We keep losing orders from small and mid-size aluminium foundries that pour by hand or with a simple ladling arm. They want a horizontal cold chamber high pressure die casting machine that runs two shifts in heat, die spray and spat metal. It should be a middle-priced machine, solid and easy to repair. Plan on 60 a year.

It has to take the dies they already own, up to 500 mm square and 300 to 550 mm thick. These clamp to ISO 299 T-slots, size 22. They locate on a 110 mm collar standing 12 mm proud, either on the die's centre or 125 mm below it, and changing between the two mustn't need a crane. Their ejector pins sit at 160 x 150 mm. I want at least 2,700 kN holding the die shut, 370 mm of opening, and 130 kN of ejection over 100 mm. A shot is up to 1.5 kg. The plunger should reach 4 m/s and finish with a squeeze of at least 250 kN. Aim for 80 shots an hour. Works supplies are 380 V, 50 Hz three-phase and water at 3 bar, and the main motor must stay under 18 kW. The ladling arm bolts on with six M16 screws, 175 mm apart across and 100 mm apart in height.

The bay is 8 x 3 m with 2.9 m of headroom, and the crane lifts 15 t. Nobody may reach a moving die from either side. With a door open the die must not close on anyone, even if a valve sticks. We're an ordinary heavy machine builder: welding, sheet metal, large and small machining, gear cutting, grinding and assembly, with foundries, forges, heat treaters, platers, moulders and hydraulic and electrical suppliers nearby.

---

**Holding the die shut**

The clamp sets the scale of everything else. A plain hydraulic ram at 140 bar would need 2,700 kN / 14 MPa = 193,000 mm², a bore of nearly 500 mm. Over 370 mm of opening that is 71 L of oil, or 54 s from an 80 L/min pump, and 80 shots an hour gives me 45 s for the whole cycle. A prefill valve would cure the time, but the pressure would still have to be held while the metal freezes.

A double toggle does the job with a 120 mm cylinder. It pushes with 11,310 mm² x 14 MPa = 158 kN and uses 4.2 L over its 375 mm stroke. The links finish in line, so the locked die hardly pushes back on the cylinder. I aim for 3,000 kN. With a friction of 0.1 at the pins I estimate that the crosshead needs 147 kN on the way to lock, so the margin is thin.

Four tie bars of 110 mm at 670 mm centres leave 560 mm between them. Each carries 750 kN. The smallest section is the 96 mm neck behind each thread, at 750 kN / 7,238 mm² = 104 MPa. The bars are 42CrMo4, ground and chromed.

Each half of the toggle carries 1,500 kN. The 80 mm pins are cut in four planes, so they see 1,500 kN / (4 x 5,027 mm²) = 75 MPa. Pressure in their bushes is about 90 MPa, so these are hardened steel. Bronze stays where loads are light: on the tie bars, the ways and the crosshead's guides.

The price of a toggle is that it locks at one length only. The rear platen therefore travels 400 mm for dies of 250 to 650 mm, on four nuts that one hydraulic motor turns through a ring gear. Four separate motors would be simpler to fit, but they could drift apart. A locked bar stretches only about 0.9 mm, and one tooth of error on a 39-tooth nut with a 6 mm lead is 0.15 mm, a sixth of that bar's load.

The platens are steel castings. I could weld lugs to thick plate, but those welds would lie in the path of 1,500 kN at every shot. The moving platen rides on wedge shoes that are jacked until they take its weight off the bars. Behind it sits the ejector, a second 120 mm cylinder with 120 mm of stroke.

**Fast first, then hard**

The plunger needs speed, then force. One cylinder for 250 kN at 140 bar would have a bore of about 150 mm and swallow 71 L/s at 4 m/s. I split the work. A 110 mm cylinder needs 38 L/s, and an intensifier then squeezes the oil trapped behind its piston. The intensifier's 160 mm piston gives 20,106 mm² x 14 MPa = 281 kN, which is 99 MPa on the metal with a 60 mm tip.

No pump under 18 kW delivers 38 L/s, so a piston accumulator backed by a nitrogen bottle drives the shot and a smaller one drives the intensifier. A proportional valve moves the plunger gently past the pour hole before the large cartridge valve opens. Oil from the rod side leaves through its own valve and a 76 mm line to the tank.

A steel support, tied to the fixed platen by three stays, takes the reaction. Its peak is 370 kN: 281 kN from the intensifier and, with the shot accumulator full, 89 kN from feed oil behind the floating piston. With the shot unit raised, the top stay carries 52 % of that, 192 kN, or 73 MPa in its 58 mm undercut. Four M24 bolts hold the unit to the support. The lower two take about 120 kN each, so they must be tightened beyond that.

For the two die positions, a 63 mm ram lifts the shot unit by 125 mm. The plunger rod comes off first, and the sleeve and the plug in the spare hole change places.

The sleeve is hardened H13 with a 20 mm wall. The tip is left softer, so that the cheaper piece wears first.

**Oil and power**

Delivering 80 L/min at 140 bar takes 18.7 kW in the oil alone, over the limit. I buy a double vane pump that gives 80 L/min up to 85 bar and 51 L/min above it, on a 15 kW motor. The tank is filled with 650 L and forms the rear of the base. Works water cools the oil and the plunger tip.

**Keeping hands out**

Sliding doors and toggle guards close both sides above the base, and fixed panels fill the gaps. Each door has a locking interlock and a second switch, wired through safety relays that cut the valves' supply. That doesn't answer a stuck valve, so a notched bar on the moving platen runs through a pawl on the rear one. A spring drops the pawl when power goes.

I estimate a steady push of 171 kN at the last notch. The pawl bears on 10 x 40 mm, 428 MPa, so bar and pawl are hardened. The bar's 40 x 40 mm tenon shears at 107 MPa. The shock of stopping the platen comes on top: it must be worked out before release, and the parts enlarged to suit. Seven notches, 62 mm apart, stop 47 mm short of the shut die. Nearer than that, the toggle pushes harder than the ratchet is meant to hold.

**Making and building it**

At 60 a year, patterns pay for the platens, large links, crosshead and nut cages. The castings carry about 4 mm of stock where they are machined. The base is cut plate and sawn bar, welded, stress relieved and then milled, so that the seats for the ways and the fixed platen are cut true after the heat. The shot end's large oil blocks are forged steel with drilled ways, because the valves bolt straight on and fewer pipes can leak. Piston rods are turned, ground and chromed. Guards and cabinet are laser-cut, folded sheet. I buy the motor, pump, valves, nitrogen bottle, seals, hoses and electrics.

Assembly starts with the base and its ways. The fixed and rear platens go on, then crosshead and links, then the moving platen with its ejector. The tie bars slide in from the rear, followed by their nuts, the closing cylinder and the gears. The shot end is built onto its low stays and support. Pump set, guards, boxes and wiring come last.

**Against the brief**

- Locking force: to be tested. I calculate 3,000 kN, but the 11 kN of spare crosshead force has to be proved on the first machine; without it, the cylinder must grow.
- Dies: met, with 560 mm between bars and 250 to 650 mm of thickness. T-slots, collar, both heights and ejector pattern are as given, and the ram changes the height without a crane.
- Opening: met, 420 mm against 370.
- Ejection: met, 158 kN over 120 mm against 130 kN over 100.
- Shot weight: met. 1.5 kg is about 0.63 L, and the chamber, with 140 mm of it inside the die, holds 420 mm x 2,827 mm² = 1.19 L.
- 4 m/s: to be tested. The oil runs at 34 m/s in the 38 mm ways, so the pressure lost there must be calculated first.
- 250 kN squeeze: to be tested. The intensifier gives 281 kN at full pressure. Its accumulator falls as it moves, while feed oil behind the floating piston adds some push: their sum must be worked out beforehand.
- 80 shots an hour: to be tested. The moves take 12 L at 80 L/min and recharging 5.4 L at 51 L/min, about 15 s of the 45 s.
- Motor and supplies: met, 15 kW against 18, at 380 V, with cooling water at 3 bar.
- Ladling arm: met, with a six-hole pad, pitched 175 x 100 mm, on each side of the base.
- Bay: met, about 6.9 x 2.5 m over hoses and floor conduit. Height is about 2.43 m, or 2.56 m with the shot unit raised. The bay gives 8 x 3 x 2.9 m.
- Crane: met, at an estimated 12.5 t of 15 t, without oil.
- Reach from either side: missed low down and over the rails. Doors, guards and panels close the sides between, but an arm can still get to the die from below, through the 660 x 235 mm scrap window, or under the doors' skirts and the toggle guards, which hang 190 to 200 mm out from the base. Before release, a fixed apron from each skirt down to the floor, closed at both ends, and a ledge from the base out to each toggle guard must shut off all these ways in, with a scrap flap interlocked like the doors. Castings then come out only while the die stands still, and the 80-shot trial must count that time. The rails that carry the doors and toggle guards are under 2 m high and only about 0.4 m out from the platens. By ISO 13857 that is too low to stop an arm reaching over, so a screen must be raised on each.
- Stuck valve with a door open: missed over the last 47 mm, where only the interlocks and the cut supply protect. Before that the platen can creep up to 62 mm to the next notch, and a stuck die height valve carries the rear and moving platens forward together, which the ratchet can't stop. Before release, the closing cylinder and the die height motor each need a second, monitored valve in series with the first, shut whenever a door, toggle guard or scrap flap is open, so that one stuck valve can't drive the die at any opening. The model doesn't yet have these second valves, nor the apron, ledges, scrap flap and screens called for above.
- Two shifts in heat, spray and spat metal: not shown. Fatigue at the bars' first threads and in the toggle's lugs, and the cooler's heat load, have to be calculated before release.
- Cost: not costed. Parts and hours have to be priced.

One repair is awkward. The four platen pins lie between the tie bars, so an overhaul there means drawing two bars forward and timing them again. The buyer must say whether that is easy enough.

design.py (build123d, millimetres) builds the pieces and their assembly, and ends with product, the parts list, where each made piece names the folder of its shop programs. Its other words: bodies: what moves as one, the first standing still; joins: how the copies of a body hold; joints: a tree, each at 0 in the pose drawn; stops: copies that meet at the end of a range; loops: pins that close a linkage; couples: gears, screws, belts and cables; followers: pushed along until they touch; springs: their two ends; cables: drawn only; order: each copy with the way it comes from, and how far; show: about six seconds of the product at work; stands: false if it is held, hung or bolted down; mounted: what a wall, door or bench holds; yearly: how many are made in a year; spec: the ratings, loads, sizes and flows of such a product; drives: what moves each axis; tools: tool points with their payload; fills: oil, gas, sand, potting or vacuum in a vessel, not drawn. Part 1 of 13:

FILE: design.py
"""Horizontal cold chamber die casting machine, 3000 kN.

x runs along the machine from the clamp to the shot end, and is 0 on the die face of the fixed platen. The operator stands at -y."""
import math
from collections import namedtuple

from build123d import *


def grid(us, vs):
    return [(u, v) for u in us for v in vs]


def square(du, dv, u=0, v=0):
    return grid((u - du / 2, u + du / 2), (v - dv / 2, v + dv / 2))


def polar(r, angle, u=0, v=0):
    return u + r * math.cos(math.radians(angle)), v + r * math.sin(math.radians(angle))


def circle(d, count, start=0, u=0, v=0):
    return [polar(d / 2, start + 360 * k / count, u, v) for k in range(count)]


def moved(places, to):
    return [(u + to[0], v + to[1]) for u, v in places]


def heading(a, b):
    return math.degrees(math.atan2(b[1] - a[1], b[0] - a[0]))


Drilling = namedtuple("Drilling", "side d mouth depth plugged")
PORT = "port"


def passage(box, d, start, *legs):
    """An oil way through a block. Each leg is the side that it is drilled from and where it leads to on that axis; its mouth is plugged unless it is a PORT."""
    drillings = []
    for side, to, *port in legs:
        k = "XYZ".index(side[1])
        face = box[side[0] == "+"][k]
        drillings.append(Drilling(side, d, (*start[:k], face, *start[k + 1:]), round(max(abs(to - face), abs(start[k] - face)) + 0.6 * d, 1), not port))
        start = (*start[:k], to, *start[k + 1:])
    return drillings


def at_y(y, place, offset=(0, 0)):
    return place[0] + offset[0], y, place[1] + offset[1]


def tangents(path, radius):
    """Both ends of each straight length of a pipe that is bent round the corners of a path."""
    points = [Vector(p) for p in path]
    ends = points[:1]
    for before, corner, after in zip(points, points[1:], points[2:]):
        reach = radius * math.tan(math.radians((corner - before).get_angle(after - corner)) / 2)
        ends += [corner + (other - corner).normalized() * reach for other in (before, after)]
    return ends + points[-1:]


# ---------------------------------------------------------------- standards
SIDES = (-1, 1)  # the operator's side, the far side
CENTRE = ((0, 0),)
PLAY = 0.08  # running fits, off the shaft
PRESS, LARGE_PRESS = 0.05, 0.09  # interference of hubs and pins, and of the largest bushes
SHEET, SEAM = 2, 0.2  # sheet steel, and the gap at an edge that is welded shut
STOCK, DRAFT = 4, 1.1  # sand castings: stock on the faces to be machined, draft in degrees
TAPER = math.tan(math.radians(DRAFT))
MILLED_R = 12.5  # inside corners that a cutter leaves
GASKET, GASKET_SET = 2, 1.6  # flat rubber, free and bolted down
CLEAR = {4: 4.5, 5: 5.5, 6: 6.6, 8: 9, 10: 11, 12: 13.5, 16: 17.5, 20: 22, 24: 26}  # ISO 273
COUNTERBORE = {4: 8, 5: 10, 6: 11, 8: 15, 10: 18, 12: 20, 16: 26, 20: 33}
SOCKET = {4: (7, 3), 5: (8.5, 4), 6: (10, 5), 8: (13, 6), 10: (16, 8), 12: (18, 10), 16: (24, 14), 20: (30, 17)}  # ISO 4762: head, key
HEXAGON = {4: (7, 2.8, 3.2), 8: (13, 5.3, 6.8), 10: (16, 6.4, 8.4), 12: (18, 7.5, 10.8), 16: (24, 10, 14.8), 20: (30, 12.5, 18), 24: (36, 15, 21.5)}  # flats, head, nut
G14, G12, G34, G1, G112 = (13.16, 1.337), (20.96, 1.814), (26.44, 1.814), (33.25, 2.309), (47.8, 2.309)  # ISO 228 pipe threads
LUBE_PORT, LUBE_WAY, SENSOR_THREAD = (8, 1), 7, (18, 1)  # ISO 261 fine threads of lubrication fittings and of IEC 60947-5-2 switches
SEAL_RISE, SEAL_W, SEAL_AT = 15.5, 6.3, 15  # ISO 7425 housings: step in diameter, width; distance from the rod's mouth
SEAL_SQUEEZE = 2  # a free seal stands this much, on the diameter, into the face that it runs on
WIPER_RISE, WIPER_W, WIPER_AT, WIPER_MOUTH = 8, 5, 2, 5.5  # ISO 6195-A: the groove; the lip stands in a mouth that is so much over the rod
LEAD_L, LEAD_ANGLE = 3, 20  # the taper by which an O-ring enters a bore
LEAD = LEAD_L * math.tan(math.radians(LEAD_ANGLE))
WEAR_W, WEAR_T, WEAR_AT, WEAR_GAP = 9.7, 2.5, 9, 0.5  # ISO 10766 wear rings: width, thickness, middle from a piston's face; play of the metal beside them
WEAR_SPLIT = 3
PISTON_SEAT, PISTON_LOCK = 16, (8, 25)  # the plain seat on which a piston is sealed to its rod; its set screw
CORD, CORD_DEPTH, CORD_W, FACE_RING = 3.55, 2.8, 4.8, 130  # ISO 3601 O-rings and their grooves
DEVICE_HOLE = 22.5  # IEC 60947-5-1, 22 mm devices
NG6_P, NG6_A, NG6_B, NG6_T, NG6_PIN, NG6_PIN_D = (1.3, -10.4), (-7.6, 0), (10, 0), (1.3, 10.4), (12.75, -16.25), 4  # ISO 4401-03: ports, locating hole
NG10_P, NG10_WORK, NG10_T = (0, -16.7), (10.3, -1.6), (23.8, 9.5)  # ISO 4401-05: A and B, and the two T, lie to either side
NG6 = dict(body=(65, 46, 46), coil=(45, 74), bolts=[(-20.25, 15.5), (20.25, 16.25), (20.25, -16.25), (-20.25, -15.5)], screw=5, seat=23,
           ports=[NG6_A, NG6_P, NG6_B], tank=[NG6_T], port=6, recess=12.4, bridge=(9, 7), pitch=8.8, spool=10, stroke=3)
NG10 = dict(body=(92, 70, 68), coil=(63, 102), bolts=square(54, 46), screw=6, seat=60,
            ports=[(-NG10_WORK[0], NG10_WORK[1]), NG10_P, NG10_WORK], tank=[(s * NG10_T[0], NG10_T[1]) for s in SIDES], port=10, recess=15.7, bridge=(12, 10),
            pitch=NG10_T[0] / 2, spool=16, stroke=4)
PORT_CORD = 1.4  # the O-rings in a valve's face, bolted down
CAVITY = {25: (45, 34, 58, 72), 32: (60, 45, 70, 85), 40: (75, 55, 87, 105)}  # ISO 7368 cartridges: two diameters, two depths
SLEEVE_HEAD, SEAT_LAND, SPRING_RECESS = 18, 1.5, 2
POPPET_SPRING, POPPET_COILS, POPPET_FREE = (1.8, 16, 50), 12, 70  # the spring of each poppet: wire, diameter, fitted length; active coils; free length
PILOT_D, WORK_D, GALLERY_D, BOOST_D, MAIN_D, DRILL_POINT = 6, 11, 18, 25, 38, 118  # drilled oil ways
PLUG = {PILOT_D: (G14, 10), WORK_D: (G14, 10), BOOST_D: (G1, 12), MAIN_D: (G112, 20)}  # DIN 906: thread, length
PORT_RING = {PILOT_D: 9, WORK_D: 18, BOOST_D: 30, MAIN_D: 47.5}  # the O-ring round each way where it leaves a block
PILOT_RECESS = 16
NECK_RING = PORT_RING[BOOST_D]  # the O-ring in the undercut of a G1 thread
NECK_SEAT = NECK_RING + 2 * CORD_DEPTH
LARGE_GAUGE, SMALL_GAUGE, DIAL_SWEEP, TICK = (100, 5), (63, 6), 270, 0.8  # EN 837-1 gauges: diameter, main ticks; the scale's angle; width of a tick

# ---------------------------------------------------------------- base
BASE_REAR, BASE_STEP, BASE_FRONT = -2900, 335, 1775
BED_HALF, NOSE_HALF = 545, 345
BED_Z, DECK_Z = 640, 600
SOLE_T, WEB_T, DECK_T, LID_T, FLOOR_T = 25, 20, 25, 12, 10
SOLE_W, FLANGE_W = 160, 240
BAND_T, BAND_H, RIB_W = 30, 100, 40
BED_IN, NOSE_IN = BED_HALF - BAND_T - WEB_T, NOSE_HALF - BAND_T - WEB_T  # inside faces of the webs
BED_RIBS, NOSE_RIBS, PAD_RIB = (-2580, -2030, -1570, -1275, -1090), (355, 870, 1605), 1050
TAPPED_RIBS = [(-1, BED_RIBS[4]), (1, BED_RIBS[1]), (1, BED_RIBS[2])]
PLAIN_RIBS = [rib for rib in grid(SIDES, BED_RIBS) if rib not in TAPPED_RIBS]
WINDOW_X, WINDOW_Z = (-580, 80), (245, 480)  # castings and scrap come out here
TANK_END, BAFFLE_X, BAFFLE_OPENING = -1260, -2100, (380, 300, 200, 250)
LADLER_PAD, LADLER_PAD_Z = (1030, 1335), 285
LADLER_HOLES = grid((1080, 1255), (330, 430, 530))
NOSE_WALL_X, NOSE_POST_W = 1690, 60
ANCHORS, BED_LEVELLERS, SOLE_HOLE_Y, SOLE_TONGUE, HAND_HOLE = (-2990, -1090, -400, 70), (-2940, -1170, 150), 430, 120, 54
BED_EYES = (-2800, -110)
LEVELLERS = grid((1735,), (-235, 235))
WAY_Y, WAY_W, WAY_T, WAY_X = BED_HALF - FLANGE_W / 2, 100, 20, (-2360, -200)
WAY_SCREWS = [WAY_X[0] + 30 + 300 * k for k in range(8)]
HATCH_X, HATCH_L, HATCH_W, HATCH_T = 660, 380, 360, 15
HATCH_SCREWS = [p for p in grid((-170, -57, 57, 170), (-160, 0, 160)) if p[1] or abs(p[0]) > 100]
MANHOLE_X, MANHOLE, CLEAN_OUT_AT, HATCH_FRAME_T, DRAIN_AT = -1600, (300, 280, 30), (-2368, 262), 25, (-2740, 56)
SEAT_X, SEAT_HALF, SEAT_Z = (1590, 1765), 300, 645
PRESSURE_LINE, RETURN_LINE = (-255, 212), (255, 125)  # y, z
OIL_LINES = [PRESSURE_LINE, RETURN_LINE]
LINE_D, LINE_BORE, LINE_END, PRESSURE_START, RETURN_START = 42, 30, 1770, -2200, -1400
LINE_BRANCH, LINE_SOCKET, LINE_SEAT = 42, (G14[0], 24, 17), 30  # a welded socket: thread, diameter, length; its face from the pipe's axis
OUTLET_LINE, OUTLET_LINE_D, OUTLET_LINE_WALL, OUTLET_BEND = (0, 150), 76, 4, 230
SHELF_X, SHELF_HALF, SHELF_Z, SHELF_H = -3290, 510, 120, 90

# ---------------------------------------------------------------- clamp
AXIS_Z = 1140
BAR_D, BAR_PITCH, BAR_THREAD, BAR_LEAD = 110, 670, 105, 6
BAR_REAR, BAR_THREAD_L = -2430, 550
BAR_ANGLES = (45, 135, 225, 315)
BAR_RADIUS = BAR_PITCH / math.sqrt(2)
BARS = square(BAR_PITCH, BAR_PITCH)
PLATEN_W, PLATEN_H, PLATEN_R = 960, 880, 20
FIXED_T, MOVING_T, REAR_T = 300, 240, 230
BAR_SHOULDERS = (BAR_REAR + BAR_THREAD_L, FIXED_T - 25)
BAR_NECK, BAR_NECK_L, BAR_NECK_R, BAR_NECK_SLOPE = 96, 60, 25, 30  # a long, well rounded neck lies behind each thread
BAR_DOWEL, BAR_DOWEL_IN, BAR_DOWELS = (16, 40), 26, grid((-32, 32), (0,))  # two dowels key each bar to its retainer
RECESS, RECESS_R, RECESS_DEPTH, RECESS_LIP = 540, 100, 95, 25
FOOT_W, SLIDING_FOOT_W, PLATEN_BOLTS = 200, 100, square(170, 56, FIXED_T / 2)
LIFTING_EYES = (-200, 200)
MOVING_POCKETS, REAR_POCKETS, POCKET_DEPTH = (150, 180, square(710, 230)), (150, 140, square(710, 300)), 110  # width, height, places
NUT_D, NUT_L, RETAINER, RETAINER_T, RETAINER_PITCH = 175, 75, 180, 25, 148
RETAINER_SCREWS = [p for y, z in BARS for p in square(RETAINER_PITCH, RETAINER_PITCH, y, z)]
T_SLOT = (22, 38, 24, 40)  # ISO 299 T-slot 22: throat, head room, depth of the lips, floor
T_SLOTS_Y, T_SLOTS_Z = (-220, -130, 130, 220), (-220, 220)
SHOE_T, SHOE_L, SHOE_SCREWS, SHOE_GROOVE = 15, 220, grid((-70, 70), (0,)), (6, 1.5, 35, 37)
WAY_WIPER, WAY_WIPERS = (8, 6, 0.8), grid((-100, 100), (0,))  # width, depth of its groove, squeeze of its lip
SHOE_Z = BED_Z + WAY_T + SHOE_T - AXIS_Z
SHOE_RISE, SHOE_SLOPE, SHOE_NOTCH, JACK_Z, JACK_L = 10, 1 / 20, (5, 20, 5), -2, 50  # the moving platen's shoes are wedges; notch: depth, width, radius
JACK_PLATE, JACK_PLATE_Z, JACK_PLATE_SCREWS = (90, 54, 12), 14, grid((-30, 30), (31,))  # heights are from SHOE_Z
JACK_SEAT = (WAY_Y - JACK_PLATE[0] / 2 - 20, SHOE_Z + JACK_PLATE_Z + JACK_PLATE[1] / 2 + 1)  # its milled seat on the back of a foot: inner edge, top
SLOPED_SOLE = [(x - MOVING_T / 2, SHOE_Z + z) for x, z in ((-130, -10), (130, -10), *[(u, SHOE_RISE + u * SHOE_SLOPE) for u in (130, -130)])]
GUIDE_L, GUIDE_BOSS_D, GUIDE_BUSH_D, GUIDE_BUSH_L = 330, 180, 130, 120
EJECTOR_SEAT, GUIDE_SEAT_H = (460, 240, 35), 100  # milled seats on the cast faces
DIE, DIE_MIN, DIE_MAX = 450, 250, 650

# Five-point double toggle; points are (x, z) of the upper half, x from the rear pivot
REAR_LINK, FRONT_LINK, DRIVE_LINK, DRIVE_ARM, DRIVE_ANGLE = 270, 330, 135, 190, 25
REAR_PIVOT_Z, FRONT_PIVOT_Z, CROSS_PIN_Z = 350, 320, 128
REAR_LUG, FRONT_LUG, LUG_R, EYE_R, SMALL_EYE_R = 300, 280, 84, 72, 38
LUG_FACED, LUG_BLEND, REAR_HEEL, FRONT_HEEL = 190, 15, 23, 13  # milled this far from the pivot; root radius; slopes of the inner edges
PIN_D, PIN_BUSH_D, SMALL_PIN_D, SMALL_BUSH_D, SMALL_BUSH_L = 80, 95, 45, 55, 50
MID_HALF, CHEEK, OUTER = 55, (56, 166), (167, 227)  # the leaves of each joint, across the machine
KEEPER_T, KEEPER_EDGE, KEEPER_SCREWS = 10, 32, grid((-22, 22), (55,))
REAR_WAIST, FRONT_WAIST, EYE_FACED, SMALL_PIN_FLAT = 124, 100, 80, 21
PIN_SCREW, PIN_DOG = (12, 40), (8.5, 6)  # ISO 4028: its dog enters the small pin, and a nut locks it
SMALL_PIN_END = CHEEK[0] + SMALL_BUSH_L
CROSS_STROKE = 375
LOCKED_SPAN = math.sqrt((REAR_LINK + FRONT_LINK) ** 2 - (REAR_PIVOT_Z - FRONT_PIVOT_Z) ** 2)
REAR_PIVOT = (0, REAR_PIVOT_Z)
LOCKED_ANGLE = heading(REAR_PIVOT, (LOCKED_SPAN, FRONT_PIVOT_Z))
LOCKED_ARM = polar(DRIVE_ARM, LOCKED_ANGLE - DRIVE_ANGLE, *REAR_PIVOT)
LOCKED_CROSS = (LOCKED_ARM[0] - math.sqrt(DRIVE_LINK ** 2 - (LOCKED_ARM[1] - CROSS_PIN_Z) ** 2), CROSS_PIN_Z)
CROSS_PIN = (LOCKED_CROSS[0] - CROSS_STROKE, CROSS_PIN_Z)
CROSS_REACH = math.dist(REAR_PIVOT, CROSS_PIN)
ARM_ANGLE = heading(REAR_PIVOT, CROSS_PIN) + math.degrees(math.acos((DRIVE_ARM ** 2 + CROSS_REACH ** 2 - DRIVE_LINK ** 2) / (2 * DRIVE_ARM * CROSS_REACH)))
OPEN_ANGLE = ARM_ANGLE + DRIVE_ANGLE
ARM_PIN, KNEE = polar(DRIVE_ARM, ARM_ANGLE, *REAR_PIVOT), polar(REAR_LINK, OPEN_ANGLE, *REAR_PIVOT)
FRONT_PIVOT = (KNEE[0] + math.sqrt(FRONT_LINK ** 2 - (FRONT_PIVOT_Z - KNEE[1]) ** 2), FRONT_PIVOT_Z)
FRONT_ANGLE, DRIVE_LINK_ANGLE = heading(KNEE, FRONT_PIVOT), heading(CROSS_PIN, ARM_PIN)
OPENING = LOCKED_SPAN - FRONT_PIVOT[0]  # the platen's stroke, 420
MOVING_X = -DIE - OPENING
PIVOT_X = MOVING_X - MOVING_T - FRONT_LUG - FRONT_PIVOT[0]
REAR_X = PIVOT_X - REAR_LUG
BACK_X = REAR_X - REAR_T
CROSS_X, CROSS_T, CROSS_HALF, CROSS_HUB = PIVOT_X + CROSS_PIN[0], 100, 350, 80
CROSS_GUIDE_Y, CROSS_GUIDE_D, CROSS_GUIDE_L, CROSS_BUSH_D = 295, 60, 520, 72
CROSS_GUIDES = [(s * CROSS_GUIDE_Y, 0) for s in SIDES]
ROD_THREAD, GUIDE_THREAD, PILLAR_THREAD, STUD_THREAD = (48, 3), (42, 3), (24, 3), (20, 2.5)  # ISO 261
CROSS_GUIDE = (CROSS_GUIDE_D - PLAY, CROSS_GUIDE_L, 50, (GUIDE_THREAD, 58))
ROD_NUT, ROD_NUT_ROOM = (ROD_THREAD[0], 75, 24), (95, 26)  # ISO 8675 nuts lock the noses of the closing and the ejector rod; the pocket for the latter

# Closing cylinder and die height gears, measured back from the rear platen
CLOSE_BORE, CLOSE_OD, CLOSE_ROD, CLOSE_PISTON, CLOSE_HEAD, CLOSE_CAP, SPIGOT = 120, 150, 63, 70, 120, 60, 15
CLOSE_HEAD_D, CLOSE_CAP_W, CLOSE_PILOT_D, CLOSE_PILOT = 280, 170, 140, 30
CLOSE_BARREL = CROSS_STROKE + CLOSE_PISTON + 2 * SPIGOT
CLOSE_PISTON_X = BACK_X - CLOSE_HEAD - SPIGOT - CROSS_STROKE
CLOSE_ROD_L = CROSS_X - CROSS_T / 2 - CLOSE_PISTON_X
SPEAR_D, SPEAR_L, CUSHION_TAPER, CUSHION_WAY, CUSHION_BORE, CAP_RECESS, CAP_BORE = 36, 32, 1, 42, 8, (100, 2), 42  # the cushion that ends the opening
CLAMP_SEAT, ROD_CHAMBER, CLOSE_WEAR_RINGS = 48, 83, (35, 85)  # the pistons' seat; the oil's room round the rods; the rod's wear rings, from its mouth
CLOSING_PISTON = (CLOSE_BORE, CLOSE_PISTON, CLAMP_SEAT, GUIDE_THREAD)
CLOSING_ROD = (CLOSE_ROD - PLAY, CLOSE_ROD_L, 55, (GUIDE_THREAD, CLOSE_PISTON - PISTON_SEAT - 2), (ROD_THREAD, CROSS_T + ROD_NUT[2] + 3), CLAMP_SEAT, SPEAR_L)
CLOSE_STAY_ENDS = (-30, CLOSE_BARREL + CLOSE_CAP + 25)
CLOSE_SCREWS, CLOSE_SEAT, CLOSE_STAYS, CLOSE_PORT = circle(210, 8, 22.5), 70, circle(175, 4, 45), 90
MODULE, GEAR_W, BACKLASH = 5, 50, 0.2
RING_TEETH, IDLER_TEETH, NUT_TEETH, PINION_TEETH = 100, 25, 39, 18
IDLER_RADIUS, PINION_RADIUS = 313, 295.5
RING_SEAT, RING_PLAY, RING_BUSH_D, IDLER_PIN, IDLER_BUSH_D = 250, 0.25, 266, 40, 48
RING_BUSH, IDLER_BUSH = (RING_SEAT, RING_BUSH_D, GEAR_W + 1.8), (IDLER_PIN, IDLER_BUSH_D, GEAR_W + 1.3)
GEAR_NUT_L, GEAR_NUT_HUB, CAGE_H, CAGE_RADIUS, CAGE_ANGLES = 110, 150, 90, 122, (-90, 0, 90)
CAGE_D, CAGE_UNDER, CAGE_RECESS, CAGE_PLAY, CAGE_LEG_D, CAGE_LEGS = 236, 54, 211, 1.2, 34, [polar(CAGE_RADIUS, a) for a in CAGE_ANGLES]
CAGE_RIM, CAGE_WINDOW = 5, 100  # its skirt shrouds the nut's teeth down to here, but for a window toward the idler
CAGE_SCREWS = [polar(CAGE_RADIUS, a + b, *polar(BAR_RADIUS, a)) for a in BAR_ANGLES for b in CAGE_ANGLES]
HEIGHT_MOTOR_FACE, HEIGHT_BRACKET_SCREWS = 72, grid((-105,), (-45, 45))
SAE_A_PILOT, SAE_A_BOLTS, HEIGHT_MOTOR_PORTS = 82.55, grid((0,), (-53.2, 53.2)), grid((0,), (42, 78))
HEIGHT_BRACKET_NOSE, HEIGHT_BRACKET_HALF = 60, 72
GEAR_GUARD, GEAR_GUARD_SKIRT, GEAR_GUARD_T, GEAR_GUARD_GAP, IDLERS = 740, 430, 3, 4, [polar(IDLER_RADIUS, a) for a in BAR_ANGLES]

# Ejector, measured back from the moving platen
EJECT_STROKE, EJECT_BORE, EJECT_ROD, EJECT_PISTON = 120, 120, 63, 45
EJECT_PLATE, EJECT_PLATE_T, EJECT_HEAD_T, PILLAR_L, PILLAR_D = (440, 220), 40, 50, 165, 40
PILLARS, EJECT_PINS, EJECT_PIN_D = square(360, 150), square(160, 150), 28
EJECT_PIN_L, EJECT_ROD_L = MOVING_T + EJECT_STROKE, EJECT_HEAD_T + EJECT_STROKE
EJECT_ROD_SUNK = 3  # its shoulder lies in the plate, so that the wiper's lip stays on the ground shank
EJECTOR_PILLAR, EJECTOR_PIN = (PILLAR_D - PLAY, PILLAR_L, 36, (PILLAR_THREAD, 40), (PILLAR_THREAD, 78)), (EJECT_PIN_D, EJECT_PIN_L, 24, (STUD_THREAD, 30))
EJECTOR_PISTON = (EJECT_BORE, EJECT_PISTON, CLAMP_SEAT, GUIDE_THREAD)
EJECTOR_ROD = (EJECT_ROD - PLAY, EJECT_ROD_L + EJECT_ROD_SUNK, 0, (GUIDE_THREAD, EJECT_PISTON - PISTON_SEAT - 2), (ROD_THREAD, EJECT_PLATE_T - EJECT_ROD_SUNK + ROD_NUT[2] + 3), CLAMP_SEAT)
FLATS_L, PIN_SPANNER, IDLER_HEAD, PINION_KEY = 18, (8, 10, grid((-38, 38), (0,))), (60, 50, 12.5), (25, 8, 15.8)
IDLER_PIN_TOP = GEAR_W + 1.5 + IDLER_HEAD[2]
EJECTOR_ROD_PINS = (10, 14, grid((-14, 14), (0,)))  # a pin spanner holds the rod by its nose, as its whole shank runs in the seal
PILLAR_BUSH_D, EJECT_PORTS = 48, (35, 173)  # in the head, in the barrel
EJECT_BODY, EJECT_BARREL_L, EJECT_SCREWS, EJECT_SEAT = 160, 195, square(124, 124), 18

# Safety ratchet on top of the platens
RATCHET_L, RATCHET_W, RATCHET_H, RATCHET_PITCH, RATCHET_SCREWS = 1600, 40, 75, 62, (-55, -150, -200)
RATCHET_LIFT, RATCHET_PLAY, NOTCH_R, NOTCH_RAMP = 10, 0.5, 2, 16  # its underside, over the platens and over its slide
TENON_X, TENON, TENON_POCKET = -100, (40, 30), (70, 10)  # it is keyed into the moving platen: length, depth; the pocket's width and corners
RATCHET_NOTCHES = 7
PAWL_X, PAWL_SECTION, PAWL_L, PAWL_DROP, PAWL_HOUSING_H = REAR_X - REAR_T / 2, (25, 60, 2), 53, 14, RATCHET_H + 55
PAWL_SEAT, PAWL_SUNK, PAWL_PLAY = (140, 160, MILLED_R), 12, 0.2  # the housing's foot is sunk into the rear platen
PAWL_FOOT, PAWL_TOWER, PAWL_SCREWS, SOLENOID_SCREWS = 30 - PAWL_SUNK, 90, square(100, 124), grid((-28, 28), (0,))
TUNNEL_W, SLIDE_SEAT, SLIDE_SCREWS = RATCHET_W + 2, 6 - PAWL_SUNK, grid((-50, 50), (0,))
FIRST_NOTCH, NOTCH_FLOOR, NOTCH_L = PAWL_X - MOVING_X - PAWL_SECTION[0] / 2 - NOTCH_R, RATCHET_H + 2 - PAWL_DROP, PAWL_SECTION[0] + 2 * NOTCH_R
TAIL_COVER, TAIL_COVER_Z = (450, PAWL_TOWER + 2 * SHEET + 1, 50), 54  # each half of the case round the bar's tail: length, width, depth; their joint
TAIL_EAR, TAIL_SCREW = (26, 22), (14, 11)  # from the back of the housing and from the joint
TAIL_SCREWS = [(TAIL_SCREW[0] - PAWL_SEAT[0] / 2, TAIL_COVER_Z + s * TAIL_SCREW[1]) for s in SIDES]

# Central lubrication
LUBE_Z, LUBE_SCREWS = 1230, grid((-92, 92), (40,))
DISTRIBUTOR_Z, DISTRIBUTOR_SCREWS, DISTRIBUTOR_WAYS = 220, grid((0,), (-48, 48)), (-32, -16, 0, 16, 32)
DISTRIBUTOR, METER_L, FITTING_L = (24, 112, 20), 42, 18
SHOE_OIL_Z, NIPPLE_X, CROSS_OIL_Z = -415, 30, 50

# Proximity switches and the stops of the die height
SENSOR_L, SENSOR_GAP, SENSOR_PROUD = 65, 2.5, 8
BRACKET_W, BRACKET_T, BRACKET_FOOT, BRACKET_SCREWS = 50, 6, 48, grid((33,), (-13, 13))
SENSOR_REACH = SENSOR_GAP + SENSOR_PROUD
CLAMP_RAIL, EJECTOR_RAIL, SWITCH_BRACKET = (42, 486), (66, 198), (42,)  # the switches' places, from the foot
COUNTER_THREAD, COUNTER_L, COUNTER_GAP, COUNTER_AT, COUNTER_HOLE = (8, 1), 40, 1, 24, 12  # the tooth counter's face is narrower than a gap of the ring gear
CLAMP_RAIL_Y, COUNTER_Y = -CROSS_HALF - SENSOR_REACH, -MODULE * (RING_TEETH + 2) / 2 - COUNTER_GAP - SENSOR_PROUD
EJECTOR_RAIL_X = EJECT_PLATE[0] / 2 + SENSOR_REACH + BRACKET_T
SENSOR_BOX, SENSOR_BOX_Z, SENSOR_BOX_SCREWS, SENSOR_SOCKETS = (170, 36, 20), 1050, grid((-76, 76), (0,)), grid(range(-55, 56, 22), (0,))
WAY_STOP, WAY_STOP_SEAT, WAY_STOP_SCREWS = (40, WAY_W, 25), 12, grid((0,), (-30, 30))
WAY_STOPS_X = (BACK_X - (DIE_MAX - DIE) - WAY_STOP[0] / 2, REAR_X + DIE - DIE_MIN + WAY_STOP[0] / 2)
LIMIT_SWITCHES_X = (WAY_STOPS_X[0] + 30, WAY_STOPS_X[1] - 30)

# ---------------------------------------------------------------- shot end
SHOT_DROP = 125  # the lower of the two shot holes
SHOT_Z = AXIS_Z - SHOT_DROP
SHOT_STROKE, FOLLOW_THROUGH = 420, 140
TIP_D, TIP_L, SLEEVE_D, SLEEVE_END, COLLAR_D, COLLAR_PLAY, COLLAR_PROUD, COLLAR_SUNK = 60, 78, 100, 305, 110, 0.05, 12, 20
TIP_X, POUR_X = SHOT_STROKE - FOLLOW_THROUGH, 243
SLEEVE_KEY_Y, SLEEVE_KEY_D, SLEEVE_KEY_T, SLEEVE_KEY_SUNK = 66, 30, 5, 14
PLUNGER_D, COUPLING_X, ROD_NOSE_X, ARM_X, ARM_T = 45, 830, 880, 925, 60
PLUNGER_PORTS, PLUNGER_PORT_D, WATER_TUBE, WATER_TUBE_SEAT, TIP_FLOOR = (410, 445), 7, (8, 10), (9.92, 436), 14  # cooling water
PLUNGER_WAYS = ((WATER_TUBE[0], PLUNGER_PORTS[1] + 6), WATER_TUBE_SEAT, (16, PLUNGER_PORTS[0] + 8))
TIP_THREAD, NOSE_THREAD, PISTON_THREAD, RAM_THREAD, OUTLET_THREAD, SPINDLE_THREAD = (27, 2), (64, 3), (48, 3), (30, 2), (50, 2), (14, 1.5)  # ISO 261
TIP_RING, TIP_WATER_D = 24, 24  # the O-ring in the undercut of the tip's thread; its water space
TIP_FLATS, PLUNGER_FLATS, PLUNGER_SEAT = (50, TIP_L - 14, TIP_L), 41, 20  # across flats, from, to; across flats; the flat that seats the water ports lies this far from the axis
PLUNGER_FLATS_Z = (PLUNGER_PORTS[0] - 14, PLUNGER_PORTS[1] + 14)
RAM_FLATS, SHOT_ROD_FLATS, BARREL_HOOK = (55, 8, 28), (65, 14), (12, 6, 330)  # across flats, from, to; across flats, length; a hook spanner's hole, depth, place
SWITCH_ROD_Z, SWITCH_ROD_D, SWITCH_ROD_L, ARM_HUB, ARM_EYE, ARM_WEB, ARM_NUT_L = 160, 20, 550, 135, 37, 45, 40
SWITCH_ROD, SHOT_RAIL = (SWITCH_ROD_D - PLAY, SWITCH_ROD_L, 0, ((16, 2), 68)), (110, 310, 420)  # its switches: intensify, fast shot, back
SHOT_SLOT = (40, 385)  # the first two slide between these places, to suit the die
GLAND_X, HEAD_X, HEAD_SQUARE, HEAD_PLATE, BARREL_X, RING_X, RING_T = 1000, 1056, 240, 34, 1180, 1205, 35
SHOT_BORE, SHOT_OD, SHOT_ROD, SHOT_PISTON, BARREL_THREAD = 110, 155, 70, 80, 150
GLAND_D, GLAND_SPIGOT, GLAND_SEAT, GLAND_SCREWS, RING_SCREWS = 100, 40, 30, circle(145, 6, 120), circle(192, 12, 90)
HEAD_D, HEAD_FOOT, RING_D = 226, 176, 232
BARREL_PILOT, BARREL_PILOT_L, PILOT_PLAY = 145, RING_X - BARREL_X + 1, 0.02  # the head is centred on a plain end of the barrel, H7/h6
OUTLET_L, OUTLET_H, OUTLET_WAY, OUTLET_PORT = 190, 145, 75, (-15, -52)
OUTLET_SCREWS, OUTLET_SEAT, OUTLET_BORE, OUTLET_VALVE_SCREWS = square(110, 140, OUTLET_WAY), 75, 40, square(70, 70)
OUTLET_RING, OUTLET_FLOAT = PORT_RING[MAIN_D], 1  # the O-ring in the undercut of the pipe's thread; the play in its gland, which takes the stays' stretch
ROD_HOSE, ROD_HOSE_SLOT = (-55, 843), 40  # y, z; it rises with the shot unit
COVER_X, COVER_Z, GUIDE_BLOCK_SCREWS, GUIDE_BLOCK_SEAT, COVER_SCREWS = (1021, 1548), (126, 263), (-95, 95), 72, (-60, 60)
SUPPORT_X, SUPPORT_T, SUPPORT_HALF, SUPPORT_FOOT, SUPPORT_TOE = 1590, 140, 200, 230, 250
SUPPORT_KNEE, SUPPORT_SHOULDER, SUPPORT_TOP, TOE_H = 805, 1410, 1570, 35
TOE_X, TOE_Y, TOE_PITCH, TOE_CLAMP_H = 1682, 272, 82, 65
SUPPORT_OUTLINE = [(SUPPORT_TOE, SEAT_Z), (SUPPORT_TOE, SEAT_Z + TOE_H), (SUPPORT_FOOT, SEAT_Z + TOE_H), (SUPPORT_FOOT, SUPPORT_KNEE, 10),
                   (SUPPORT_HALF, SUPPORT_KNEE + 25, 25), (SUPPORT_HALF, SUPPORT_SHOULDER, 30), (80, SUPPORT_TOP, 50)]
SUPPORT_CHAMFERS, CHAMFER_Z = [[(SUPPORT_T - 42, s * (SUPPORT_HALF + 6)), (SUPPORT_T + 7, s * (SUPPORT_HALF + 6)), (SUPPORT_T + 7, s * (SUPPORT_HALF - 36))] for s in SIDES], 935
TOE_SCREWS = square(TOE_PITCH, 2 * TOE_Y, TOE_X)
PLATEN_STOP, PLATEN_STOP_Y = (120, 140, 90), 230
GIB_Y, GIB_T, GIB_SEAT, GIB_Z, GIB_SCREWS = 175, 20, 9, (835, 1337), (880, 1085, 1290)
STAY_D, STAY_THREAD, TOP_STAY_Z, LOW_STAYS = 70, 64, 1495, grid((-170, 170), (762,))
TOP_FLANGE, LOW_FLANGE = (146, 55, circle(114, 10, 108)), (120, 65, circle(96, 8, 90))  # diameter, length, screws
TOP_STAY_SCREWS, LOW_STAY_SCREWS = moved(TOP_FLANGE[2], (0, TOP_STAY_Z)), [p for stay in LOW_STAYS for p in moved(LOW_FLANGE[2], stay)]
MANIFOLD_X = SUPPORT_X + SUPPORT_T  # the sizes of the manifold and of what it carries are measured from here and from the shot axis
MANIFOLD_NECK, MANIFOLD_L, MANIFOLD_HALF, MANIFOLD_Z = 35, 290, 200, (-125, 230)
BARREL_SEAT, FLOATING_L, FLOATING_BORE, FEED_CHAMBER, NECK = 50, 100, 52, (90, 110), (168, 190)
FLOATING_X, OUTLET_Z = MANIFOLD_X + BARREL_SEAT - FLOATING_L, SHOT_Z - HEAD_SQUARE / 2
SHOT_SEAT, SHOT_CUSHION, GLAND_WEAR_RINGS, BOOST_WEAR_RINGS = 57, 25, (30, 80), (26,)
SHOT_THROAT, THROAT_GAP, THROAT_TAPER = 80, 0.2, 0.6  # the head's bore that the cushion enters; the cone's least play, and its taper a side
SHOT_ROD_L, SHOT_ROD_NOSE = FLOATING_X - SHOT_PISTON - SHOT_CUSHION - ARM_X - ARM_T, ARM_X + ARM_T - ROD_NOSE_X
PLUNGER_PISTON = (SHOT_BORE, SHOT_PISTON, SHOT_SEAT, PISTON_THREAD, SHOT_CUSHION)
ROD_TAIL_SUNK = 2  # a rod ends this far inside its piston
SHOT_PISTON_ROD = (SHOT_ROD - PLAY, SHOT_ROD_L, 0, (PISTON_THREAD, SHOT_CUSHION + SHOT_PISTON - PISTON_SEAT - ROD_TAIL_SUNK), (NOSE_THREAD, SHOT_ROD_NOSE), SHOT_SEAT)
BOOST_BORE, BOOST_ROD, BOOST_PISTON, BOOST_STROKE, BOOST_GAP, BOOST_FLOOR = 160, 63, 60, 70, 20, 150
BOOST_CONE, BOOST_VENT = 15, (157, 0)  # the intensifier's rod side is dry, and breathes through the manifold's underside
BOOST_NOSE = BARREL_SEAT + BOOST_GAP - BOOST_CONE
TIE_THREAD, TIE_D, TIE_HEAD, TIE_PLAY = (12, 1.75), 24, (78, 25, 14), 0.5  # the floating piston's tie; its head: across, width, thickness
TIE_ROOM, TIE_LEDGE = (80, 42), (70, 62)  # bores of the floating piston, and their depths
TIE_L = BOOST_NOSE - BARREL_SEAT + FLOATING_L - TIE_ROOM[1] + TIE_PLAY
TIE_NOSE = TIE_ROOM[1] - TIE_HEAD[2] - 2 * TIE_PLAY + ROD_TAIL_SUNK  # the shot rod's tail pushes the intensifier home by this
CLAMP_PLATE_T, CLAMP_BOLTS = 25, grid((-120, 120), (-80, 150))
SUPPORT_SLOTS = [(SHOT_OD + 1, (0, SHOT_Z)), (ROD_HOSE_SLOT, ROD_HOSE), *[(CLEAR[24], place) for place in moved(CLAMP_BOLTS, (0, SHOT_Z))]]  # width, lower centre
END_COVER_T, END_COVER_TOP, END_SPIGOT, END_COVER_SEAT, END_COVER_SCREWS = 55, 250, 10, 35, circle(200, 8, 22.5)
END_COVER_Y, END_COVER_LOW, END_COVER_D = (-150, 170), -55, 236
END_COVER_PLATE = [*[(y, END_COVER_LOW, 10) for y in END_COVER_Y], (END_COVER_Y[1], END_COVER_TOP, 60), (END_COVER_Y[0], END_COVER_TOP, 15)]
HANDWHEEL_AT, GAUGE_AT, BLEED_AT = (50, 175), (END_COVER_T / 2, -100), (15, 10)
GATE_D, GATE_X, GATE_L, GATE_TRAVEL, NEEDLE_D, NEEDLE_SEAT, NEEDLE_TRAVEL = 40, 146, 50, 35, 28, 5, 12  # the two throttles; shut, the gate leaves a way to the safety valve
STEM_D, BONNET, WHEEL_SEAT, WHEEL_PIN, WHEEL_PIN_D = 18, (-16, 28, 40), 10, 47, 4  # a bonnet's inner end, the start of its nut, its outer end
BONNET_HEX = (46, 18)
HOSE_PORTS, ELBOW_RISE = ((-135, -95), (135, -88)), SHOT_Z + MANIFOLD_Z[0] - ROD_HOSE[1]
BOOST_BLOCK, BOOST_BLOCK_X = (200, 160), 142
BOOST_BLOCK_SCREWS, BOOST_BLOCK_SEAT = square(150, 210, BOOST_BLOCK_X, 45), 95
SHOT_VALVE_AT, SHOT_VALVE_SCREWS = (174, 158), square(76, 98)
CHECK_COVER_AT, CHECK_COVER_SCREWS = (112, 4), square(64, 64)
REDUCER_AT, REDUCER_SEAT, REDUCER_SCREWS, REDUCER_PORTS = (226, 8), 42, square(52, 52), ((-2, 14), (-18, 0), (14, 0))  # inlet, outlet, drain
PILOT_VALVE_AT, DUMP_VALVE_AT, PRESSURE_SWITCH_AT = (165, -94), (266, 171), (266, -140)
BOOST_VALVES_Z, SLOW_VALVE_AT, DUMP_BORE, DUMP_SEAT, SAFETY_PLUG = (0, 94), (240, 40), 17, 38, (0, -55, 40)
DUMP_NOSE, DUMP_NOSE_D = DUMP_SEAT + 8, 13  # the dump valve seals its nose in a bored seat, and stays clear of the cavity's floor
DUMP_NECK, DUMP_FLANGE_T, DUMP_SCREWS = 22, 18, square(30, 30)  # the dump valve slips in, and is held by four screws
OUTLET_X, LIFT_X, RAM_D, RAM_L, LIFT_OD, LIFT_FLOOR, OUTLET_GLAND_T = 1165, 1838, 63, 275, 92, 20, 30
LIFT_BLOCK_Z, LIFT_BLOCK_SCREWS, LIFT_BLOCK_SEAT, OUTLET_GLAND_SCREWS = (710, 803), square(112, 44), 90, circle(128, 4, 45)
LIFT_BLOCK_HALF, LIFT_RAM, LIFT_DEPTH = 72, (RAM_D - PLAY, RAM_L, 0, (RAM_THREAD, 24)), LIFT_BLOCK_Z[1] - SHOT_Z - MANIFOLD_Z[0] + RAM_L
ACCUMULATOR_X, ACCUMULATOR_Y, ACCUMULATOR_D, ACCUMULATOR_H = 162, 45, 190, 1125
ACCUMULATOR_FLANGE_T, ACCUMULATOR_RING, COCK_H, GAS_WAY_Z, GAS_BRANCH = 36, 56, 48, 36, 32
BOOST_ACCUMULATOR_Y, BOOST_ACCUMULATOR_D, BOOST_ACCUMULATOR_H = 280, 152, 720
GAUGE_ARM, GAUGE_ARM_END, GAUGE_ARM_SEAT, GAUGE_ARM_SCREWS, GAS_VALVE_L = (95, 36), 28, 8, grid((0,), (-18, 18)), 84
GAUGE_ARM_VALVE = 30  # the intensifier accumulator's charging valve
ACCUMULATOR_SCREWS, BOOST_ACCUMULATOR_SCREWS, BRIDGE_SCREWS = circle(220, 8, 22.5), circle(180, 4, 45), square(84, 84)
VESSEL_RISE, VESSEL_PITCH, VESSEL_THREAD_L, VESSEL_RING, VESSEL_SPIGOT, OIL_HOLE = 10, 3, 40, 52, 60, 50  # the caps' thread is that much over the bore
GAS_CAP_T, GAS_PISTON, GAS_PISTON_WALL = 25, 90, 20
Vessel = namedtuple("Vessel", "d bore length flange screws gas_hole gas_screw gas_screws")
SHOT_VESSEL = Vessel(ACCUMULATOR_D, BOOST_BORE, ACCUMULATOR_H - ACCUMULATOR_FLANGE_T - GAS_CAP_T, 250, ACCUMULATOR_SCREWS, 20, 12, BRIDGE_SCREWS)
BOOST_VESSEL = Vessel(BOOST_ACCUMULATOR_D, CLOSE_BORE, BOOST_ACCUMULATOR_H - ACCUMULATOR_FLANGE_T - GAS_CAP_T, 208, BOOST_ACCUMULATOR_SCREWS, 8, 8, GAUGE_ARM_SCREWS)
BOTTLE_Y, BOTTLE_D, BOTTLE_H = -200, 219, 990
BRIDGE_Z, BRIDGE_W, BRIDGE_T, BRIDGE_SEAT, BRIDGE_END, GAS_WAY_D, GAS_VALVE_Y = MANIFOLD_Z[1] + ACCUMULATOR_H, 124, 62, 28, 60, 16, -70
STRAP_Z, STRAP_D, CHANNEL_X, CHANNEL_Y = 862, 12, 280, (-335, 170)
STRAPPED = ((BOTTLE_Y, BOTTLE_D), (ACCUMULATOR_Y, ACCUMULATOR_D))
STRAP_ENDS = [(y + s * (d + STRAP_D) / 2, 0) for y, d in STRAPPED for s in SIDES]
SHOT_BOX, SHOT_BOX_AT = (330, 235, 120), (307, -35, -283)  # width, height, depth; middle of its back
SHOT_BOX_BUTTONS, HANGER_SCREWS, SHOT_BOX_GLAND = grid((53, -9, -77), (72,)), grid((235,), (-170, -90)), (-110, 70)

# The shot circuit
NEAR_FACE, JOINT, FAR_FACE = -MANIFOLD_HALF, MANIFOLD_HALF, MANIFOLD_HALF + BOOST_BLOCK[1]
NECK_BOX, MANIFOLD_BOX = (((x, NEAR_FACE, MANIFOLD_Z[0]), (MANIFOLD_L, JOINT, MANIFOLD_Z[1])) for x in (0, MANIFOLD_NECK))
BOOST_BOX = ((BOOST_BLOCK_X - BOOST_BLOCK[0] / 2, JOINT, MANIFOLD_Z[0]), (BOOST_BLOCK_X + BOOST_BLOCK[0] / 2, FAR_FACE, MANIFOLD_Z[1]))
COVER_BOX, OUTLET_BOX = tuple(zip((0, END_COVER_T), END_COVER_Y, (END_COVER_LOW, END_COVER_TOP))), ((0, -HEAD_SQUARE / 2, -OUTLET_H), (OUTLET_L, HEAD_SQUARE / 2, 0))
REDUCER_OUT, REDUCER_DRAIN = (REDUCER_AT[0] + u for u, _ in REDUCER_PORTS[1:])
FEED_AT, PUMP_AT, ROD_AT, TANK_AT, CHARGE_AT, BOOST_AT = (80, 50), (CHECK_COVER_AT[0], -70), (136, -100), (157, 64), (REDUCER_OUT, 100), (202, 0)  # x, z on the blocks' joint
STORED_AT = (CHECK_COVER_AT[0], SHOT_VALVE_AT[1])  # the shot accumulator's oil crosses the joint here
RESET_AT, RESET_RISER = (180, HOSE_PORTS[1][1]), (100, 302)  # the intensifier's back drains by a way of its own, straight into the return hose's gallery
BOOST_Y, PILOT_Y, DRAIN_RISER, DRAIN_Z, COVER_WAY_X = 110, -176, (REDUCER_DRAIN, -172), 120, 21
Cover = namedtuple("Cover", "w h t screw screws ring pilot")  # of a cartridge valve; pilot is the place of its pilot port
COVERS = {40: Cover(138, 142, 70, 20, SHOT_VALVE_SCREWS, ACCUMULATOR_RING, (PILOT_VALVE_AT[0] + NG6_A[0] - SHOT_VALVE_AT[0], -47)),
          32: Cover(100, 110, 30, 16, OUTLET_VALVE_SCREWS, PORT_RING[MAIN_D], (0, -40)),
          25: Cover(90, 90, 50, 10, CHECK_COVER_SCREWS, PORT_RING[BOOST_D], (NG6_A[0], -33))}
COVER_R, COVER_CHAMFER, PILOT_LEVEL = 8, 2, 16
PILOT_WAYS = {size: [*[Drilling("-Z", PILOT_D, (cover.pilot[0], y, 0), PILOT_LEVEL, False) for y in (cover.pilot[1], 0)],
                     Drilling("+Y", WORK_D, (cover.pilot[0], cover.h / 2, PILOT_LEVEL), cover.h / 2 - cover.pilot[1] + 4, True)] for size, cover in COVERS.items()}
GAUGE_ARM_WAYS = [*[Drilling(side, PILOT_D, (x, 0, z), abs(z - 12), False) for side, x, z in (("-Z", 0, 0), ("+Z", GAUGE_ARM_VALVE, GAUGE_ARM[1]), ("+Z", *GAUGE_ARM))],
                  Drilling("+X", WORK_D, (GAUGE_ARM[0] + GAUGE_ARM_END, 0, 12), GAUGE_ARM[0] + GAUGE_ARM_END + 4, True)]
MANIFOLD_RINGS = [("Z", MANIFOLD_Z[1], ACCUMULATOR_RING, [(ACCUMULATOR_X, ACCUMULATOR_Y)]), ("X", MANIFOLD_L, PORT_RING[MAIN_D], [HANDWHEEL_AT]),
                  ("X", MANIFOLD_L, PORT_RING[BOOST_D], [(BOOST_Y, 0)]), ("Y", JOINT, PORT_RING[MAIN_D], [FEED_AT]), ("Y", JOINT, PORT_RING[BOOST_D], [BOOST_AT]),
                  ("Y", JOINT, PORT_RING[WORK_D], [STORED_AT, ROD_AT, TANK_AT, CHARGE_AT, RESET_AT])]  # axis, face, ring, places
MANIFOLD_WAYS = [
    # accumulator, speed gate, fast shot valve, feed chamber
    *passage(MANIFOLD_BOX, MAIN_D, (ACCUMULATOR_X, *HANDWHEEL_AT), ("+Z", SHOT_VALVE_AT[1], PORT)),
    *passage(MANIFOLD_BOX, MAIN_D, at_y(NEAR_FACE, SHOT_VALVE_AT), ("-Y", HANDWHEEL_AT[0], PORT)),
    *passage(NECK_BOX, MAIN_D, at_y(-134, SHOT_VALVE_AT), ("+Z", FEED_AT[1]), ("-X", FEED_AT[0]), ("+Y", JOINT, PORT)),

    # pressure hose to the check valve, and from there to the accumulator and the slow shot valve
    *passage(MANIFOLD_BOX, GALLERY_D, (MANIFOLD_L, *HOSE_PORTS[0]), ("+X", PUMP_AT[0], PORT)),
    *passage(MANIFOLD_BOX, WORK_D, (PUMP_AT[0], *HOSE_PORTS[0]), ("-Z", PUMP_AT[1]), ("+Y", JOINT)),
    *passage(MANIFOLD_BOX, WORK_D, at_y(NEAR_FACE, CHECK_COVER_AT), ("-Y", -105, PORT), ("-Z", PUMP_AT[1])),
    *passage(MANIFOLD_BOX, WORK_D, at_y(-164, CHECK_COVER_AT), ("+Z", SHOT_VALVE_AT[1]), ("+Y", -80, PORT), ("+X", SHOT_VALVE_AT[0])),
    *passage(MANIFOLD_BOX, PILOT_D, at_y(NEAR_FACE, CHECK_COVER_AT, COVERS[25].pilot), ("-Y", PILOT_Y, PORT)),
    # air of the intensifier's rod side
    *passage(MANIFOLD_BOX, WORK_D, (*BOOST_VENT, -BOOST_BORE / 2), ("-Z", MANIFOLD_Z[0], PORT)),
    # return hose from the slow shot valve and the riser that drains the small valves
    *passage(MANIFOLD_BOX, GALLERY_D, (MANIFOLD_L, *HOSE_PORTS[1]), ("+X", TANK_AT[0], PORT)),
    *passage(MANIFOLD_BOX, WORK_D, (TANK_AT[0], *HOSE_PORTS[1]), ("-Z", TANK_AT[1]), ("+Y", JOINT, PORT)),
    *passage(MANIFOLD_BOX, WORK_D, (DRAIN_RISER[0], *HOSE_PORTS[1]), ("-Z", DRAIN_Z), ("+Y", DRAIN_RISER[1]), ("+Z", PILOT_VALVE_AT[1] + NG6_T[1])),
    *passage(MANIFOLD_BOX, WORK_D, at_y(JOINT, RESET_AT), ("+Y", HOSE_PORTS[1][0], PORT)),
    # slow shot valve to the rod side's hose
    *passage(MANIFOLD_BOX, WORK_D, at_y(JOINT, ROD_AT), ("+Y", ROD_HOSE[0], PORT), ("-Z", MANIFOLD_Z[0], PORT)),
    # dump valve and pressure switch
    *passage(MANIFOLD_BOX, WORK_D, at_y(NEAR_FACE, DUMP_VALVE_AT), ("-Y", HANDWHEEL_AT[0], PORT)),
    *passage(MANIFOLD_BOX, PILOT_D, at_y(DRAIN_RISER[1], DUMP_VALVE_AT), ("+X", DRAIN_RISER[0])),
    *passage(MANIFOLD_BOX, PILOT_D, (*PRESSURE_SWITCH_AT, MANIFOLD_Z[1]), ("+Z", DUMP_VALVE_AT[1], PORT)),
    # safety valve, opposite the dump valve
    *passage(MANIFOLD_BOX, WORK_D, at_y(JOINT, DUMP_VALVE_AT), ("+Y", HANDWHEEL_AT[0], PORT)),
    *passage(MANIFOLD_BOX, PILOT_D, at_y(-DRAIN_RISER[1], DUMP_VALVE_AT), ("+X", DRAIN_RISER[0]), ("+Z", DRAIN_Z)),
    # reducing valve: from the accumulator, to the intensifier's accumulator, drain
    *passage(MANIFOLD_BOX, WORK_D, at_y(NEAR_FACE, REDUCER_AT, REDUCER_PORTS[0]), ("-Y", -100, PORT), ("+Z", DUMP_VALVE_AT[1]), ("+X", DUMP_VALVE_AT[0])),
    *passage(MANIFOLD_BOX, WORK_D, (CHARGE_AT[0], NEAR_FACE, REDUCER_AT[1]), ("-Y", -100, PORT), ("-Z", CHARGE_AT[1]), ("+Y", JOINT, PORT)),
    *passage(MANIFOLD_BOX, PILOT_D, (*DRAIN_RISER, REDUCER_AT[1]), ("-Y", NEAR_FACE, PORT)),
    # pilot valve: from the accumulator, to the fast shot valve's cover, drain; its port B is drilled blind
    *passage(MANIFOLD_BOX, PILOT_D, at_y(NEAR_FACE, PILOT_VALVE_AT, NG6_P), ("-Y", PILOT_Y, PORT), ("-X", CHECK_COVER_AT[0] + COVERS[25].pilot[0]), ("-Z", CHECK_COVER_AT[1])),
    *passage(MANIFOLD_BOX, PILOT_D, at_y(NEAR_FACE, PILOT_VALVE_AT, NG6_A), ("-Y", -163, PORT), ("-Z", SHOT_VALVE_AT[1] + COVERS[40].pilot[1]), ("-Y", NEAR_FACE, PORT)),
    *passage(MANIFOLD_BOX, PILOT_D, at_y(NEAR_FACE, PILOT_VALVE_AT, NG6_B), ("-Y", NEAR_FACE + 12, PORT)),
    *passage(MANIFOLD_BOX, PILOT_D, at_y(NEAR_FACE, PILOT_VALVE_AT, NG6_T), ("-Y", DRAIN_RISER[1], PORT), ("+X", DRAIN_RISER[0])),
    # intensifier valve to the end cover
    *passage(MANIFOLD_BOX, BOOST_D, at_y(JOINT, BOOST_AT), ("+Y", BOOST_Y, PORT), ("+X", MANIFOLD_L, PORT)),
]
SLOW_P, SLOW_A, SLOW_B, SLOW_T, SLOW_T1 = ((BOOST_BOX[0][0], SLOW_VALVE_AT[0] - v, SLOW_VALVE_AT[1] + s * u) for (u, v), s in ((NG10_P, 1), *grid((NG10_WORK, NG10_T), SIDES)))
PILOT_P, PILOT_A, PILOT_B, PILOT_T = ((BOOST_BLOCK_X + u, FAR_FACE, BOOST_VALVES_Z[1] - v) for u, v in (NG6_P, NG6_A, NG6_B, NG6_T))
BOOST_RISER_Y, TANK_RISER = BOOST_ACCUMULATOR_Y - 8, (96, 226)
